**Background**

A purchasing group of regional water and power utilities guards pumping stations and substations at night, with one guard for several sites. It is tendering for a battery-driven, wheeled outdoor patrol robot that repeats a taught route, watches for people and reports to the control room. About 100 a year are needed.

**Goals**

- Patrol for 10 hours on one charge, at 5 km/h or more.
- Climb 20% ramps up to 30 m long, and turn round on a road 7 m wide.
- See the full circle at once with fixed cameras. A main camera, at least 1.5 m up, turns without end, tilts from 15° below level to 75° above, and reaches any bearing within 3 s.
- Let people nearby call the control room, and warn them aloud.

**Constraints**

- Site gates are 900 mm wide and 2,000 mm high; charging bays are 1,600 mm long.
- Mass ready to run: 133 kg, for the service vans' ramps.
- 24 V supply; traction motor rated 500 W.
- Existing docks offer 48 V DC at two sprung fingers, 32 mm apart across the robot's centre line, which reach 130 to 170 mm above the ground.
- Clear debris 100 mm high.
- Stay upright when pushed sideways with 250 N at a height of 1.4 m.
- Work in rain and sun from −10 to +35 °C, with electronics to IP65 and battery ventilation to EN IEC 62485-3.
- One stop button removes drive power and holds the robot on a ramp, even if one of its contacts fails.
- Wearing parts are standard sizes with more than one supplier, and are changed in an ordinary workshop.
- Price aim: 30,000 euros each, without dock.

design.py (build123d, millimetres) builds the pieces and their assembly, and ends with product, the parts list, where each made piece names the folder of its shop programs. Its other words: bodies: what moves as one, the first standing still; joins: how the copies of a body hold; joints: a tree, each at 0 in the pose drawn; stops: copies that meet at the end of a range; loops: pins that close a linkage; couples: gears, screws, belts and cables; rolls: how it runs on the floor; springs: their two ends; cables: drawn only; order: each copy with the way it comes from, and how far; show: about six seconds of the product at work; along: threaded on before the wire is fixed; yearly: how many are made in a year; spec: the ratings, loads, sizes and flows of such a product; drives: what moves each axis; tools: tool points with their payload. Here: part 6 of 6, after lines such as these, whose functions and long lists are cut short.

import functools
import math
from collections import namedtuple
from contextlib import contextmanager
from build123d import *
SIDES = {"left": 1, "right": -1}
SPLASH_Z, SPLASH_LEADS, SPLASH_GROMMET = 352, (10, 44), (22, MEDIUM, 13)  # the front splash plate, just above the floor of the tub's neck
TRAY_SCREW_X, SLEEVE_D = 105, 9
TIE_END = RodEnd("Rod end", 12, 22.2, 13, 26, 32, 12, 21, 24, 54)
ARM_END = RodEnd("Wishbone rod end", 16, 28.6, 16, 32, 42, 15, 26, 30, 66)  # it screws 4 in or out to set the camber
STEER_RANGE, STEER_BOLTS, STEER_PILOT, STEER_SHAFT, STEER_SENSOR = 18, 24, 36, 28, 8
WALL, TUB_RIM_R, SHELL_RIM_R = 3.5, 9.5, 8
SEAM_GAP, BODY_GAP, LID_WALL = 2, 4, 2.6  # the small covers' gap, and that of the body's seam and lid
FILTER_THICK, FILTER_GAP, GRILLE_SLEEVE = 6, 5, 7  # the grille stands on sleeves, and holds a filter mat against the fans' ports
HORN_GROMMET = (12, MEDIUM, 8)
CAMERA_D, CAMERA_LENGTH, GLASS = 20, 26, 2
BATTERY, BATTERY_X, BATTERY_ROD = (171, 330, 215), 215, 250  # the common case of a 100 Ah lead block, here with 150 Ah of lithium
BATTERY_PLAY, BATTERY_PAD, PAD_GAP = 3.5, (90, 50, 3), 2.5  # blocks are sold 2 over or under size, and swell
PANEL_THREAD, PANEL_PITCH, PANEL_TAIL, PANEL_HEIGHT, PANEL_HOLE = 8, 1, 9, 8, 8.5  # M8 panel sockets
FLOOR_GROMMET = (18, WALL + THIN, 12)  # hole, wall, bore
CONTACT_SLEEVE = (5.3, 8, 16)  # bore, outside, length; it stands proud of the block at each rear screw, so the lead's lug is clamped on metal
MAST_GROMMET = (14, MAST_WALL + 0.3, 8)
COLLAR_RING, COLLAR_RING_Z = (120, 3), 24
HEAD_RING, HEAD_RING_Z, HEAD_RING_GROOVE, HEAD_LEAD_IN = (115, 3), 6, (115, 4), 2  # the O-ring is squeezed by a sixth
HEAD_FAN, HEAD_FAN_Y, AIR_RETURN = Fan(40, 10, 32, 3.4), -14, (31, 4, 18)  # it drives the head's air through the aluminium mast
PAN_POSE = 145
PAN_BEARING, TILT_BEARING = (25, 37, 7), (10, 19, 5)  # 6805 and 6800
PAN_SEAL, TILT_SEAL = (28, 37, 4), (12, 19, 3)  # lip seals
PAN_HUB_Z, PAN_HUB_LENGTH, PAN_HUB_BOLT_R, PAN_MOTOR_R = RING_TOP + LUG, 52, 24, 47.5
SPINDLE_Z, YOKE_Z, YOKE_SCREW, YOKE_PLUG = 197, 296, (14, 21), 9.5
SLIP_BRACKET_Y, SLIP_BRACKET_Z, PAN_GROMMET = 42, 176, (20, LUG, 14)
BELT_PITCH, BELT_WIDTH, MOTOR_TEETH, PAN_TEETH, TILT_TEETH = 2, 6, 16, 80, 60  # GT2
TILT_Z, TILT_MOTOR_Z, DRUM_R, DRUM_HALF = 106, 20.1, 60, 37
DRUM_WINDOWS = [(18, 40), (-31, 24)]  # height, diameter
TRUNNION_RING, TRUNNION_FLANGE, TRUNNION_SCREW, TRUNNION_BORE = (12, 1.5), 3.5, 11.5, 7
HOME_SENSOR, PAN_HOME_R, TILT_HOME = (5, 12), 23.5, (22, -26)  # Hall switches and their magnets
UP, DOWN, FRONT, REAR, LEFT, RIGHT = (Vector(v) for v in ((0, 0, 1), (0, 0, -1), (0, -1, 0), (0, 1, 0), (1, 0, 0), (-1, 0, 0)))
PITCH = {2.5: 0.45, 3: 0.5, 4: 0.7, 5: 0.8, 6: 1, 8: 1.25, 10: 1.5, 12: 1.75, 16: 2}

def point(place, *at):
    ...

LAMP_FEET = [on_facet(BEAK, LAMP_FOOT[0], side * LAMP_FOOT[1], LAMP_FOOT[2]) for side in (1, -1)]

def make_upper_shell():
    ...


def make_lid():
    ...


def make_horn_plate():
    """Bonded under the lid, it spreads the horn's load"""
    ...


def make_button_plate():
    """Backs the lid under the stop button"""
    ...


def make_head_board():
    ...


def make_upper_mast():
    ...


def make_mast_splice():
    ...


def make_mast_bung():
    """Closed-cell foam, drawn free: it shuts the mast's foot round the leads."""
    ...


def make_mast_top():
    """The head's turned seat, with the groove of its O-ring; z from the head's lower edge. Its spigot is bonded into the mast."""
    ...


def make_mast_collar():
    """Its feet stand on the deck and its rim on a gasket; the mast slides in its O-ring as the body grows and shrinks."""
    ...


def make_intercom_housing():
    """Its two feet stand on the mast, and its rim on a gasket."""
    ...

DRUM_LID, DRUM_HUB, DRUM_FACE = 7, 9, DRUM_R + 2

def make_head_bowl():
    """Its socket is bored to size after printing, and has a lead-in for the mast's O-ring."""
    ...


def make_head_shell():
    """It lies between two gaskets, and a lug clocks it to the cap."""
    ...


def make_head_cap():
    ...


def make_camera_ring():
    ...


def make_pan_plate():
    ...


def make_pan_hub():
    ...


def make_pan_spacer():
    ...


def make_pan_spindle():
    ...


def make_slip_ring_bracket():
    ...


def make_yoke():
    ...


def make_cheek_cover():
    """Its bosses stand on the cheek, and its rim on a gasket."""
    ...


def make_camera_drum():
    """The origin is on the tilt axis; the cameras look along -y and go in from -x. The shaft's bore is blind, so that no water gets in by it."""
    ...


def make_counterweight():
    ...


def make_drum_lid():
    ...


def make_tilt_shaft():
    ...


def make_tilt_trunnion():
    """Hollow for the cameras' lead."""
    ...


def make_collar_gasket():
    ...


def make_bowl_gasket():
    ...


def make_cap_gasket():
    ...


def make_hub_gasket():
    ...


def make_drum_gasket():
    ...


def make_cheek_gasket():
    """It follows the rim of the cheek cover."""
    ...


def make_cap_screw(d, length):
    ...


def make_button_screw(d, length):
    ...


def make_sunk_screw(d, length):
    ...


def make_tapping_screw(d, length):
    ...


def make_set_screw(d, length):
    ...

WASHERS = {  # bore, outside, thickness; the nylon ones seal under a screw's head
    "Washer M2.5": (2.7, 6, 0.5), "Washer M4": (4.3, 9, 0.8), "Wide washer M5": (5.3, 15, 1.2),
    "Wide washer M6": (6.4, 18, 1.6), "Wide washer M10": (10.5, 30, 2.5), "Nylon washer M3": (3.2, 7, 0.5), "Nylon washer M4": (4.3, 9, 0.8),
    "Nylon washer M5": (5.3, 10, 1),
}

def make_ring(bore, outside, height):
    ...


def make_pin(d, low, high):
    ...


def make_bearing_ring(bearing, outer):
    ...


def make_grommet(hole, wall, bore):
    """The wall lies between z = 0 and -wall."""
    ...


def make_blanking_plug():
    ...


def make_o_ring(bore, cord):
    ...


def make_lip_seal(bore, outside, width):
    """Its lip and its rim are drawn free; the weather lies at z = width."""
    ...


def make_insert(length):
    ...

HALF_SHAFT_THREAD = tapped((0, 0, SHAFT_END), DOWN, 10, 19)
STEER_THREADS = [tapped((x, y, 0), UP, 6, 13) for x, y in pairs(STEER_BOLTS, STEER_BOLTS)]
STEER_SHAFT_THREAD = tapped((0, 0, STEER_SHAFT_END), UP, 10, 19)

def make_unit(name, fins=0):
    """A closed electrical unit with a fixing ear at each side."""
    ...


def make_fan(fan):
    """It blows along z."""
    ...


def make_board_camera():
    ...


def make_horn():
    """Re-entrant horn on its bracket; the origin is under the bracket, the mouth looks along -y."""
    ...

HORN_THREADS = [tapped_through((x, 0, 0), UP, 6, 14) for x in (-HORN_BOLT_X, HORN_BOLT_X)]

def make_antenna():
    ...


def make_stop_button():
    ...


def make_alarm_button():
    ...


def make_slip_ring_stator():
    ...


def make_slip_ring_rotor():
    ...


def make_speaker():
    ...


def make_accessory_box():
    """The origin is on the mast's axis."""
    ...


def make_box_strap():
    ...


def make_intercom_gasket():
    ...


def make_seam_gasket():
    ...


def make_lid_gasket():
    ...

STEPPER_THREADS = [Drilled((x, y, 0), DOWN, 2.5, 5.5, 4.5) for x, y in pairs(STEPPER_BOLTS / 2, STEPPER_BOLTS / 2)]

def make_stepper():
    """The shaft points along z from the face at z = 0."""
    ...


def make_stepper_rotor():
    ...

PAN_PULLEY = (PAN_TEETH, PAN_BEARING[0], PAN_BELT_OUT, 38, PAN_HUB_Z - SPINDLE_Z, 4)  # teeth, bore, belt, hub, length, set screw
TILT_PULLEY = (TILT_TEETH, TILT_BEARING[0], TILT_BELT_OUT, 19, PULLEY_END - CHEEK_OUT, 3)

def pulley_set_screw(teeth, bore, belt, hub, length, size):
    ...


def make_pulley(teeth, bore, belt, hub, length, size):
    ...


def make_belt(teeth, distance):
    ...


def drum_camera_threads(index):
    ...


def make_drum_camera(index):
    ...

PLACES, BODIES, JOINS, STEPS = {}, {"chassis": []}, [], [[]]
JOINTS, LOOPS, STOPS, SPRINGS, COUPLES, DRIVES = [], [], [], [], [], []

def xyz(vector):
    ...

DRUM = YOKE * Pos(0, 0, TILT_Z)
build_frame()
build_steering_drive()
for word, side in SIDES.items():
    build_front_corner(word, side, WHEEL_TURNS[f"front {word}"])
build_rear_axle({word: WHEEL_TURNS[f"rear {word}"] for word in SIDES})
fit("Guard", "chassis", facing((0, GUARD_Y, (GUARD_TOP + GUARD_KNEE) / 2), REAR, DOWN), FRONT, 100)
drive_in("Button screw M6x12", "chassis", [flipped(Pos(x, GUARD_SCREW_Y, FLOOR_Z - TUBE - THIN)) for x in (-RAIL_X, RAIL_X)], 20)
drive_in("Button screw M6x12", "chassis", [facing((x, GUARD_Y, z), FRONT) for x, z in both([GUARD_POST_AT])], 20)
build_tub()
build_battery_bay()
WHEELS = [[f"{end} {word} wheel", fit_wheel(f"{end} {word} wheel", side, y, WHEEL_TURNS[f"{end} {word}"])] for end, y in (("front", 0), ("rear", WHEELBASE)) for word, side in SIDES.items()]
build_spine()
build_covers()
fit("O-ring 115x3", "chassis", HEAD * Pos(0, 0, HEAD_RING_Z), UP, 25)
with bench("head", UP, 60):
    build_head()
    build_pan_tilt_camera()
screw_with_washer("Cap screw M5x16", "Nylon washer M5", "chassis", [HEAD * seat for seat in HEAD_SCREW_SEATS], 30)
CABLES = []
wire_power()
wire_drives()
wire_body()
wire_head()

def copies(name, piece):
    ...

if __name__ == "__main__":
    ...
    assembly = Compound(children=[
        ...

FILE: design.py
        *copies("Mast splice", make_mast_splice()),  # Mast splice
        *copies("Upper mast", make_upper_mast()),  # Upper mast
        *copies("Mast top", make_mast_top()),  # Mast top
        *copies("Mast bung", make_mast_bung()),  # Mast bung
        *copies("Cap screw M8x35", make_cap_screw(8, 35)),  # Cap screw M8x35
        *copies("Seam gasket", make_seam_gasket()),  # Seam gasket
        *copies("Upper shell", make_upper_shell()),  # Upper shell
        *copies("Antenna", make_antenna()),  # Antenna
        *copies("Wide washer M5", make_ring(*WASHERS["Wide washer M5"])),  # Wide washer M5
        *copies("Collar gasket", make_collar_gasket()),  # Collar gasket
        *copies("Mast collar", make_mast_collar()),  # Mast collar
        *copies("O-ring 120x3", make_o_ring(*COLLAR_RING)),  # O-ring 120x3
        *copies("Button screw M5x16", make_button_screw(5, 16)),  # Button screw M5x16
        *copies("Lid gasket", make_lid_gasket()),  # Lid gasket
        *copies("Lid", make_lid()),  # Lid
        *copies("Horn plate", make_horn_plate()),  # Horn plate
        *copies("Button plate", make_button_plate()),  # Button plate
        *copies("Horn grommet", make_grommet(*HORN_GROMMET)),  # Horn grommet
        *copies("Horn", make_horn()),  # Horn
        *copies("Cap screw M6x20", make_cap_screw(6, 20)),  # Cap screw M6x20
        *copies("Stop button", make_stop_button()),  # Stop button
        *copies("Mast grommet", make_grommet(*MAST_GROMMET)),  # Mast grommet
        *copies("Intercom gasket", make_intercom_gasket()),  # Intercom gasket
        *copies("Intercom housing", make_intercom_housing()),  # Intercom housing
        *copies("Speaker", make_speaker()),  # Speaker
        *copies("Alarm button", make_alarm_button()),  # Alarm button
        *copies("Nylon washer M3", make_ring(*WASHERS["Nylon washer M3"])),  # Nylon washer M3
        *copies("Cap screw M3x10", make_cap_screw(3, 10)),  # Cap screw M3x10
        *copies("Accessory box", make_accessory_box()),  # Accessory box
        *copies("Box strap", make_box_strap()),  # Box strap
        *copies("Head bowl", make_head_bowl()),  # Head bowl
        *copies("Head fan", make_fan(HEAD_FAN)),  # Head fan
        *copies("Tapping screw 2.9x16", make_tapping_screw(2.9, 16)),  # Tapping screw 2.9x16
        *copies("Bowl gasket", make_bowl_gasket()),  # Bowl gasket
        *copies("Head board", make_head_board()),  # Head board
        *copies("Tapping screw 2.9x9.5", make_tapping_screw(2.9, 9.5)),  # Tapping screw 2.9x9.5
        *copies("Camera switch", make_unit("Camera switch")),  # Camera switch
        *copies("Camera ring", make_camera_ring()),  # Camera ring
        *copies("Insert M4x8", make_insert(8)),  # Insert M4x8
        *copies("Board camera", make_board_camera()),  # Board camera
        *copies("Tapping screw 2.2x6.5", make_tapping_screw(2.2, 6.5)),  # Tapping screw 2.2x6.5
        *copies("Pan plate", make_pan_plate()),  # Pan plate
        *copies("Pan grommet", make_grommet(*PAN_GROMMET)),  # Pan grommet
        *copies("Pan hub", make_pan_hub()),  # Pan hub
        *copies("Pan bearing outer ring", make_bearing_ring(PAN_BEARING, outer=True)),  # Pan bearing outer ring
        *copies("Pan bearing inner ring", make_bearing_ring(PAN_BEARING, outer=False)),  # Pan bearing inner ring
        *copies("Pan spacer", make_pan_spacer()),  # Pan spacer
        *copies("Pan seal", make_lip_seal(*PAN_SEAL)),  # Pan seal
        *copies("Sunk screw M4x12", make_sunk_screw(4, 12)),  # Sunk screw M4x12
        *copies("Pan spindle", make_pan_spindle()),  # Pan spindle
        *copies("Stepper", make_stepper()),  # Stepper
        *copies("Stepper rotor", make_stepper_rotor()),  # Stepper rotor
        *copies("Washer M2.5", make_ring(*WASHERS["Washer M2.5"])),  # Washer M2.5
        *copies("Cap screw M2.5x8", make_cap_screw(2.5, 8)),  # Cap screw M2.5x8
        *copies("Pan pulley", make_pulley(*PAN_PULLEY)),  # Pan pulley
        *copies("Set screw M4x5", make_set_screw(4, 5)),  # Set screw M4x5
        *copies("Pan belt", make_belt(PAN_TEETH, PAN_MOTOR_R)),  # Pan belt
        *copies("Slip ring stator", make_slip_ring_stator()),  # Slip ring stator
        *copies("Slip ring rotor", make_slip_ring_rotor()),  # Slip ring rotor
        *copies("Magnet 6x3", make_pin(6, 0, 3)),  # Magnet 6x3
        *copies("Slip ring bracket", make_slip_ring_bracket()),  # Slip ring bracket
        *copies("Home sensor", make_pin(HOME_SENSOR[0], 0, HOME_SENSOR[1])),  # Home sensor
        *copies("Tapping screw 2.9x13", make_tapping_screw(2.9, 13)),  # Tapping screw 2.9x13
        *copies("Head shell", make_head_shell()),  # Head shell
        *copies("Head window", make_pin(26, 0, GLASS)),  # Head window
        *copies("Infrared lamp", make_pin(8, -6, 0)),  # Infrared lamp
        *copies("Cap gasket", make_cap_gasket()),  # Cap gasket
        *copies("Hub gasket", make_hub_gasket()),  # Hub gasket
        *copies("Head cap", make_head_cap()),  # Head cap
        *copies("Nylon washer M4", make_ring(*WASHERS["Nylon washer M4"])),  # Nylon washer M4
        *copies("Cap screw M4x70", make_cap_screw(4, 70)),  # Cap screw M4x70
        *copies("Yoke", make_yoke()),  # Yoke
        *copies("Washer M4", make_ring(*WASHERS["Washer M4"])),  # Washer M4
        *copies("Cap screw M4x12", make_cap_screw(4, 12)),  # Cap screw M4x12
        *copies("Blanking plug", make_blanking_plug()),  # Blanking plug
        *copies("Cap screw M2.5x12", make_cap_screw(2.5, 12)),  # Cap screw M2.5x12
        *copies("Tilt bearing outer ring", make_bearing_ring(TILT_BEARING, outer=True)),  # Tilt bearing outer ring
        *copies("Tilt bearing inner ring", make_bearing_ring(TILT_BEARING, outer=False)),  # Tilt bearing inner ring
        *copies("Tilt seal", make_lip_seal(*TILT_SEAL)),  # Tilt seal
        *copies("Camera drum", make_camera_drum()),  # Camera drum
        *copies("Counterweight", make_counterweight()),  # Counterweight
        *copies("Zoom camera", make_drum_camera(0)),  # Zoom camera
        *copies("Thermal camera", make_drum_camera(1)),  # Thermal camera
        *copies("Zoom window", make_pin(DRUM_WINDOWS[0][1], 0, GLASS)),  # Zoom window
        *copies("Thermal window", make_pin(DRUM_WINDOWS[1][1], 0, GLASS)),  # Thermal window
        *copies("Drum gasket", make_drum_gasket()),  # Drum gasket
        *copies("Drum lid", make_drum_lid()),  # Drum lid
        *copies("O-ring 12x1.5", make_o_ring(*TRUNNION_RING)),  # O-ring 12x1.5
        *copies("Tilt trunnion", make_tilt_trunnion()),  # Tilt trunnion
        *copies("Tilt shaft", make_tilt_shaft()),  # Tilt shaft
        *copies("Set screw M5x8", make_set_screw(5, 8)),  # Set screw M5x8
        *copies("Tilt pulley", make_pulley(*TILT_PULLEY)),  # Tilt pulley
        *copies("Set screw M3x5", make_set_screw(3, 5)),  # Set screw M3x5
        *copies("Tilt belt", make_belt(TILT_TEETH, TILT_Z - TILT_MOTOR_Z)),  # Tilt belt
        *copies("Cheek gasket", make_cheek_gasket()),  # Cheek gasket
        *copies("Cheek cover", make_cheek_cover()),  # Cheek cover
        *copies("Nylon washer M5", make_ring(*WASHERS["Nylon washer M5"])),  # Nylon washer M5
        *copies("O-ring 115x3", make_o_ring(*HEAD_RING)),  # O-ring 115x3
        *copies("Cap screw M5x16", make_cap_screw(5, 16)),  # Cap screw M5x16
    ])


def made(material, finish, *names):
    return {name: {"folder": name.lower().replace(" ", "_"), "material": material, "finish": finish} for name in names}


def bought(name, material, finish, grams, threads=(), **more):
    return {"bought": name, "material": material, "finish": finish, "grams": grams, **({"threads": list(threads)} if threads else {}), **more}


def female(holes):
    return [{"male": False, "d": h.d, "pitch": PITCH[h.d], "from": xyz(h.at), "to": xyz(Vector(h.at) + Vector(h.way) * h.thread)} for h in holes]


def thread(male, d, pitch, start, end):
    return [{"male": male, "d": d, "pitch": pitch, "from": xyz(start), "to": xyz(end)}]


ALUMINIUM, SHEET, MILD, C45 = "aluminium 6061-T6", "aluminium 5052-H32", "mild steel S235", "steel C45"
WHITE, BLACK, HARD_ANODISED = "white paint", "black paint", "dark grey anodised aluminium"
STANDARDS = {
    "Cap screw": "ISO4762", "Button screw": "ISO7380", "Sunk screw": "ISO10642", "Set screw": "ISO4026", "Tapping screw": "TAPPING",
    "Lock nut": "ISO10511", "Jam nut": "ISO4035", "Thin nut": "ISO4035", "Washer": "ISO7089", "Stud": "STUD", "Standoff": "STANDOFF",
    "Insert": "INSERT", "Clinch nut": "CLINCH", "Magnet": "MAGNET", "Cable gland": "GLAND", "O-ring": "ORING", "Nylon washer": "NYLON",
}
TRANSAXLE = "transaxle 24 V 500 W: DC motor, 32:1 gearbox with differential, spring brake and encoder"
GEARMOTOR = "worm gear motor 24 V 60 W, 5 rpm, 30 N m, with a slip clutch set to 70 N m and an absolute angle sensor on its output"
COIL_OVER = "coil-over damper, 35 mm stroke, 10 mm eyes, spring 16.5 N/mm and 189 free, preload collar"  # behind, the collar stands 6 lower
ROD_ENDS = {
    TIE_END: ("rod end M12 male, 54 long, 10 mm bore, high-misalignment ball", 76, 34),
    ARM_END: ("sealed heavy-duty rod end M16 male, 66 long, heat-treated, 10 mm bore, high-misalignment ball, 12 kN axial", 165, 85),
}
WHEEL = "8 inch alloy wheel with 145/75 R8 tubeless tyre"
MOTOR = f"stepper motor NEMA 11, 0.06 N m, 0.67 A, 5.6 ohms, with {MOTOR_TEETH}-tooth GT2 pulley"
SLIP_RING = "capsule slip ring 22 mm, 18 ways, 2 A, with two Ethernet channels"
LAMP = "LED work lamp pod 12 V 10 W, M10 hollow stud"
PIECES = {
    **made(ALUMINIUM, HARD_ANODISED, "Main rail", "Outrigger", "Side tube", "Rear post", "Damper beam", "Damper bar", "Bulkhead", "Steering plate", "Top plate",
            "Post plate", "Top lug", "Cradle lug", "Cradle gusset", "Cross tie", "Gland plate", "Guard post", "Front splash plate", "Rear splash plate"),
    **made(MILD, BLACK, "Wishbone leg", "Wishbone eye", "Wishbone boss", "Wishbone plate", "Damper lug", "Cradle leg", "Cradle hoop", "Cradle eye", "Cradle beam", "Axle plate",
            "Nose stay"),
    **made(C45, "zinc steel", "Wishbone shaft", "Stub axle", "Cradle pin"),
    **made(MILD, "zinc steel", "Axle washer", "Bearing spacer", "Pivot keeper"),
    **made("acetal (POM)", "black plastic", "Contact block", "Shield spacer"),
    "Pivot bush": bought("flanged plain bush 12 x 14 x 17, flange 20 x 1, dry-running plastic", "PA6", "dark grey plastic", 1.2),
    **made("aluminium 7075-T6", "black anodised aluminium", "Knuckle", "Steering arm", "Front hub", "Rear hub"),
    **made(ALUMINIUM, "aluminium", "Tie rod", "Axle clamp", "Axle cap", "Wheel cap", "Mast splice", "Mast plate", "Pan plate", "Pan hub", "Pan spacer", "Pan spindle"),
    **made("stainless steel 303", "stainless steel", "Tilt shaft", "Tilt trunnion"),
    **made("HDPE", "white plastic", "Tub", "Upper shell"),
    **made("ASA", "#121a26 plastic", "Lid"),
    **made("ASA", "white plastic", "Motor cover"),
    **made("ASA", WHITE, "Head bowl", "Head shell", "Head cap"),
    **made("PA12", WHITE, "Fascia left", "Fascia right", "Mast collar", "Intercom housing", "Yoke", "Rear housing", "Cheek cover", "Drum lid"),
    **made("aluminium A356", WHITE, "Camera drum"),
    **made("brass C360", "brass", "Counterweight"),
    **made("PA12", "dark grey plastic", "Camera ring", "Slip ring bracket", "Board cover"),
    **made("PA12", BLACK, "Front sonar seat", "Corner sonar seat"),
    **made("foam", "black rubber", "Air filter", "Mast bung", "Board gasket", "Collar gasket", "Bowl gasket", "Cap gasket", "Hub gasket", "Cheek gasket", "Drum gasket"),
    **made(SHEET, BLACK, "Guard", "Guard shield", "Vent grille"),
    **made(SHEET, "aluminium", "Battery tray", "Battery bar", "Spine", "Horn plate", "Button plate", "Tail stay"),
    **made(ALUMINIUM, WHITE, "Lower mast", "Upper mast", "Mast flange", "Mast top"),
    **made("copper", "nickel", "Contact strip"),
    **made("FR4", "green plastic", "Controller board", "Head board"),
    **{name: {"bought": f"{STANDARDS[kind]} {size}"} for name in PLACES for kind, _, size in [name.rpartition(" ")] if kind in STANDARDS},
    **{f"{use} bearing {ring} ring": {"bought": f"BEARING {size}"} for use, size in (("Hub", 6004), ("Pan", 6805), ("Tilt", 6800)) for ring in ("outer", "inner")},
    **{f"{kind} nut M{d}": bought(f"blind rivet nut M{d}, {head}", "steel", "zinc steel", grams, thread(False, d, PITCH[d], (0, 0, 0), (0, 0, -12)))
            for kind, d, head, grams in (("Rivet", 5, f"spacer head {BODY_GAP} high", 5), ("Flush rivet", 5, "flush head", 2), ("Rivet", 6, "flush head", 3))},
    "Button screw M5x16": {"bought": "ISO7380 M5x16", "finish": "blackened steel"},
    "Battery rod": {"bought": f"ROD M6x{BATTERY_ROD}"},
    "Key 6x28": bought("parallel key DIN 6885 A 6x6x28", "steel", "steel", 8),
    "Key 6x40": bought("parallel key DIN 6885 A 6x6x40", "steel", "steel", 11),
    **{f"Wide washer M{d}": bought(f"wide washer ISO 7093 M{d}", "steel", finish, grams) for d, finish, grams in (
        (5, "blackened steel", 1.5), (6, "zinc steel", 3), (10, "zinc steel", 12))},
    "Floor sleeve": bought(f"spacer sleeve {SLEEVE_D} x 6.4 x {WALL}", "stainless steel", "stainless steel", 1),
    "Contact sleeve": bought("spacer sleeve {1} x {0} x {2}, nickel-plated brass".format(*CONTACT_SLEEVE), "brass", "nickel", 4),
    "Grille sleeve": bought(f"spacer sleeve {GRILLE_SLEEVE} x 4.3 x {FILTER_GAP}", "stainless steel", "stainless steel", 1),
    **{f"{use} boot": bought(f"terminal boot for a post of {d} mm and a 16 mm2 lead", "rubber EPDM", "black rubber", grams) for use, d, grams in (("Battery", 18, 5), ("Isolator", 8, 3))},
    **{f"{use} grommet": bought(f"cable grommet for a hole of {hole} mm", "rubber EPDM", "black rubber", 2) for use, (hole, *_) in (
        ("Floor", FLOOR_GROMMET), ("Mast", MAST_GROMMET), ("Pan", PAN_GROMMET), ("Horn", HORN_GROMMET), ("Splash", SPLASH_GROMMET))},
    "Panel socket": bought("panel socket M8, 2 to 6 poles, IP67, up to 4 A, with seal and 150 mm pigtail", "brass", "nickel", 5, thread(True, PANEL_THREAD, PANEL_PITCH, (0, 0, 0), (0, 0, -PANEL_TAIL))),
    "Socket nut": bought("panel nut M8x1", "brass", "nickel", 1, thread(False, PANEL_THREAD, PANEL_PITCH, (0, 0, 0), (0, 0, 3))),
    "Battery pad": bought("self-adhesive rubber pad {} x {} x {}".format(*BATTERY_PAD), "rubber EPDM", "black rubber", 16),
    **{f"{use} seal": bought("lip seal {} x {} x {}, without spring".format(*size), "rubber NBR", "black rubber", grams) for use, size, grams in (("Pan", PAN_SEAL, 3), ("Tilt", TILT_SEAL, 1))},
    "Body fan": bought("fan 80 x 25, IP68, 12 V 1.8 W, 55 m3/h", "PBT-GF30", "black plastic", 85),
    "Head fan": bought("fan 40 x 10, 12 V 0.6 W, 12 m3/h", "PBT-GF30", "black plastic", 15),
    "Panel nut": bought("panel nut M22x1", "brass", "nickel", 6, thread(False, 22, 1, (0, 0, 0), (0, 0, 4))),
    **{size.name: bought(name, "steel", "zinc steel", grams, thread(True, size.thread, PITCH[size.thread], (size.thread_at, 0, 0), (size.shank, 0, 0)))
            for size, (name, grams, _) in ROD_ENDS.items()},
    **{f"{size.name} ball": bought(name, "steel", "chrome", grams) for size, (name, _, grams) in ROD_ENDS.items()},
    "Damper body": bought(COIL_OVER, "aluminium", "#202022 paint", 260),
    "Damper rod": bought(COIL_OVER, "steel", "chrome", 220),
    "Damper spring": bought(COIL_OVER, "spring steel", BLACK, 255),
    "Rim": bought(WHEEL, "aluminium", "#8f9296 paint", 1350),
    "Tyre": bought(WHEEL, "rubber", "black rubber", 2800),
    "Axle case": bought(TRANSAXLE, "aluminium", "aluminium", 1400),
    "Motor stator": bought(TRANSAXLE, "steel", BLACK, 2900),
    "Motor rotor": bought(TRANSAXLE, "steel", "steel", 1900),
    "Idler shaft": bought(TRANSAXLE, "steel", "steel", 420),
    "Differential": bought(TRANSAXLE, "steel", "steel", 1100),
    **{f"{word.title()} half shaft": bought(TRANSAXLE, "steel", "steel", grams, female([HALF_SHAFT_THREAD])) for word, grams in zip(SIDES, (600, 1040))},
    "Brake": bought(TRANSAXLE, "steel", "zinc steel", 800),
    "Brake lever": bought(TRANSAXLE, "PA6", "#c0281e plastic", 25),
    "Wheel encoder": bought(TRANSAXLE, "PA6", "black plastic", 40),
    "Axle bearing": bought(TRANSAXLE, "steel", "steel", 69),
    "Axle seal": bought(TRANSAXLE, "rubber NBR", "black rubber", 12),
    "Steering gearmotor": bought(GEARMOTOR, "aluminium", "#55585c paint", 1600, female(STEER_THREADS)),
    "Steering output": bought(GEARMOTOR, "steel", "steel", 520, female([STEER_SHAFT_THREAD])),
    "Steering sensor": bought(GEARMOTOR, "PA6", "black plastic", 35),
    "Battery": bought("lithium iron phosphate battery 12.8 V 150 Ah, 330 x 171 x 215, for two in series, with heater and carrying handles", "PP", "dark grey plastic", 15000),
    "Drive controller": bought("DC motor controller 24 V 70 A with brake output, enable input and CAN, IP65", "aluminium", "#202022 paint", 550),
    "Charger": bought("charging converter 48 V to 24 V 25 A, set to 28.4 V, IP67", "aluminium", "aluminium", 650),
    "Steering driver": bought("DC servo driver 24 V 10 A with enable input and CAN, IP65", "aluminium", "#202022 paint", 130),
    "Converter": bought("DC converter 24 V to 12 V 20 A with seven fused outputs, IP67", "aluminium", "aluminium", 260),
    "Contactor": bought("sealed contactor 100 A with mirror contact, coil 12 V", "PA6", "black plastic", 300),
    "Fuse block": bought("sealed fuse block 100 A: two fused buses and a negative bus, fuses of 3, 3, 10, 15 and 30 A", "PA6", "black plastic", 220),
    "Main fuse": bought("sealed fuse holder with 60 A fuse", "PA6", "#c0281e plastic", 60),
    "Isolator": bought("sealed battery isolator switch 100 A, IP67", "PA6", "black plastic", 160, thread(True, 22, 1, (0, 0, 0), (0, 0, 12))),
    "Navigation unit": bought("satellite receiver with inertial unit and patch antenna, 12 V 2 W, IP67", "ABS", "dark grey plastic", 110),
    "Navigation computer": bought("fanless navigation computer 12 V 15 W, IP65, to 70 C", "aluminium", "#202022 paint", 650),
    "Video computer": bought("fanless video computer 12 V 15 W, IP65, to 70 C", "aluminium", "#202022 paint", 650),
    "Router": bought("4G and Wi-Fi router with Ethernet switch, 12 V 6 W, IP65", "aluminium", "#2b4a78 paint", 320),
    "Camera switch": bought("10-port Ethernet switch module 12 V 2.5 W, to 75 C", "ABS", "dark grey plastic", 70),
    "Sonar": bought("ultrasonic sensor 12 V, free-running, pulse output, 14 mm barrel, IP67", "ABS", "black plastic", 6),
    **{f"Lamp pod {word}": bought(LAMP, "aluminium", WHITE, 320, thread(True, 10, PITCH[10], foot.position, point(foot, 0, 0, -14))) for word, foot in zip(SIDES, LAMP_FEET)},
    "Lamp reflector": bought(LAMP, "PC", "chrome", 25),
    "Bullet camera": bought("miniature camera 12 V 1 W, 20 mm barrel, IP67 with potted lead", "aluminium", BLACK, 22),
    "Board camera": bought("38 mm board camera 1280 x 720, 12 V 1.5 W, M12 lens, to 70 C", "FR4", "black plastic", 18),
    "Zoom camera": bought("30x zoom block camera 1920 x 1080, 12 V 4 W, with network board", "aluminium", BLACK, 270, female(drum_camera_threads(0))),
    "Thermal camera": bought("thermal camera core 640 x 480, 19 mm lens, 12 V 1.5 W", "aluminium", BLACK, 45, female(drum_camera_threads(1))),
    **{name: bought(f"coated glass window {size} x {GLASS}", "glass", "#0b0e12 plastic", grams) for name, size, grams in (
        ("Large window", "40 x 40", 8), ("Small window", "30 x 26", 4), ("Head window", 26, 3), ("Zoom window", DRUM_WINDOWS[0][1], 6))},
    "Thermal window": bought(f"germanium window 24 x {GLASS}", "glass", "#0b0e12 plastic", 5),
    "Pod lamp": bought("infrared spot lamp 22 mm, 12 V 1 W", "PC", "#14161a plastic", 5),
    "Infrared lamp": bought("infrared LED lamp 8 mm, 12 V 0.3 W", "PC", "#14161a plastic", 1),
    "Tail lamp": bought("LED marker lamp 20 mm, 12 V 0.5 W", "PC", "#d9782a plastic", 6),
    "Horn": bought("outdoor horn speaker 12 V 30 W with amplifier, line input and bracket", "ABS", "white plastic", 1500, female(HORN_THREADS)),
    "Speaker": bought("sealed intercom speaker and microphone 3 W", "ABS", "black plastic", 70),
    "Antenna": bought("stub antenna, M10 bulkhead mount", "ABS", "black plastic", 30, thread(True, 10, PITCH[10], (0, 0, 0), (0, 0, -12))),
    "Stop button": bought("latching stop button 22 mm, 2 NC contacts, 6 A", "PA6", "black plastic", 70, thread(True, 22, 1, (0, 0, 0), (0, 0, -14))),
    "Alarm button": bought("sealed push button 22 mm, 24 V 2 A", "stainless steel", "stainless steel", 35, thread(True, 22, 1, (0, 0, 0), (0, 0, -14))),
    "Service socket": bought("sealed panel socket with plug, 22 mm, 8 ways, 5 A", "PA6", "black plastic", 35, thread(True, 22, 1, (0, 0, 0), (0, 0, -14))),
    "Accessory box": bought("sealed radio accessory 12 V 3 W with pole saddle", "ABS", "black plastic", 450),
    "Box strap": bought("25 mm webbing strap with buckle", "fabric", "black rubber", 30),
    "Seam gasket": bought("extra-soft EPDM foam seal 8 x 6, endless", "foam", "black rubber", 18),
    "Lid gasket": bought("extra-soft EPDM foam seal 8 x 6, endless", "foam", "black rubber", 16),
    "Intercom gasket": bought("EPDM foam seal 4 x 3, endless", "foam", "black rubber", 1),
    "Blanking plug": bought(f"blanking grommet for a hole of {YOKE_PLUG} mm", "rubber EPDM", "black rubber", 0.6),
    "Stepper": bought(MOTOR, "steel", "#202022 paint", 80, female(STEPPER_THREADS)),
    "Stepper rotor": bought(MOTOR, "steel", "steel", 30),
    "Pan pulley": bought(f"GT2 pulley {PAN_TEETH} teeth, 25 mm bore", "aluminium", "aluminium", 58, female([pulley_set_screw(*PAN_PULLEY)])),
    "Tilt pulley": bought(f"GT2 pulley {TILT_TEETH} teeth, 10 mm bore", "aluminium", "aluminium", 27, female([pulley_set_screw(*TILT_PULLEY)])),
    "Pan belt": bought("GT2 timing belt 6 mm, closed, 200 long", "rubber", "black rubber", 2),
    "Tilt belt": bought("GT2 timing belt 6 mm, closed, 250 long", "rubber", "black rubber", 2),
    "Home sensor": bought("Hall switch, 5 mm barrel, 3.3 V, open collector", "brass", "nickel", 2),
    "Slip ring stator": bought(SLIP_RING, "PA6", "black plastic", 16),
    "Slip ring rotor": bought(SLIP_RING, "PA6", "black plastic", 6),
}

product = {
    "name": "Outdoor security patrol robot",
    "yearly": 100,
    "pieces": PIECES,
    "bodies": BODIES,
    "joins": JOINS,
    "joints": JOINTS,
    "loops": LOOPS,
    "stops": STOPS,
    "springs": SPRINGS,
    "couples": COUPLES,
    "drives": DRIVES,

    "rolls": {"along": xyz(FRONT), "wheels": WHEELS, "driven_by": "rear left wheel"},
    "tools": [{"on": "Camera drum-1", "at": xyz(point(DRUM, 0, -DRUM_FACE, DRUM_WINDOWS[0][0])), "payload_kg": 0}],
    # 24 V rail: two 12.8 V 150 Ah lithium iron phosphate batteries in series, ordered to IP65, 60 A fuse (under the lid), isolator, fuse block; each lead is 16 mm2 and has a stud of its own.
    #   First bus of the fuse block: charger (30 A fuse, 2 x 6 mm2), converter (15 A fuse, 2 x 2.5 mm2) and the contactor.
    #   Second bus, behind the contactor: drive controller, and steering driver (10 A fuse, 2 x 2.5 mm2).
    #   Drive controller (70 A): the 500 W motor (two leads of 16 mm2), its spring brake (5 mm cable, by way of the controller board's relay) and encoder (4 mm).
    #   Steering driver (10 A): gear motor (6 mm cable) and angle sensor (4 mm); its CAN lead comes from the drive controller.
    # 48 V from the dock's contacts: the charger gives 25 A, and only with the isolator on, so that the fans run whenever it does.
    # 12 V rail: the converter (20 A; the loads take 16) feeds three computers, router, controller board, head board and the horn (3 A), each by a fused output.
    #   Controller board (3.2 A): CAN to drives, computer and head; lamps, sonars, the two body fans, alarm button and service socket.
    #   Stop button, first contact: in series with the coils of the contactor and of the precharge relay; it takes power off both drives.
    #   Second contact: feeds the enable inputs of both drives and the relay in the brake's lead, so the brake closes whatever the drives' bus holds.
    #   The board reads both contacts and the contactor's mirror contact, and won't start if they disagree. It charges the second bus through 10 ohms (a 3 A fuse at each bus) before the contactor closes.
    #   Head board (3 A): pan and tilt chopper drivers, 3.3 V for both home sensors, infrared lamps, fan, camera switch; the yoke's through the slip ring.
    #   Camera switch: seven ring cameras, zoom, thermal and the link to the router. The computers feed the other cameras and the intercom, and give the horn its signal.
    "cables": CABLES,
    "order": STEPS[0],
    "show": [
        {"move": {"differential": 200}, "seconds": 1.5},
        {"move": {"steering": STEER_RANGE, "pan": -PAN_POSE}, "seconds": 1.2},
        {"move": {"steering": -STEER_RANGE, "tilt": 60}, "seconds": 1.2},
        {"move": {"steering": 0, "pan": 120, "tilt": -15}, "seconds": 1.4},
        {"move": {"differential": 380, "tilt": 0}, "seconds": 1.2},
    ],
    # The IP number is that of the head, the board's cover and every unit in the body, whose studs have boots; the body round them sheds rain and spray, breathes through a filter, and drains
    "spec": {"grams": 122000, "size": [780, 1420, 1715], "volts": 24, "watts": 500, "ip": 65, "run_hours": 10},
}
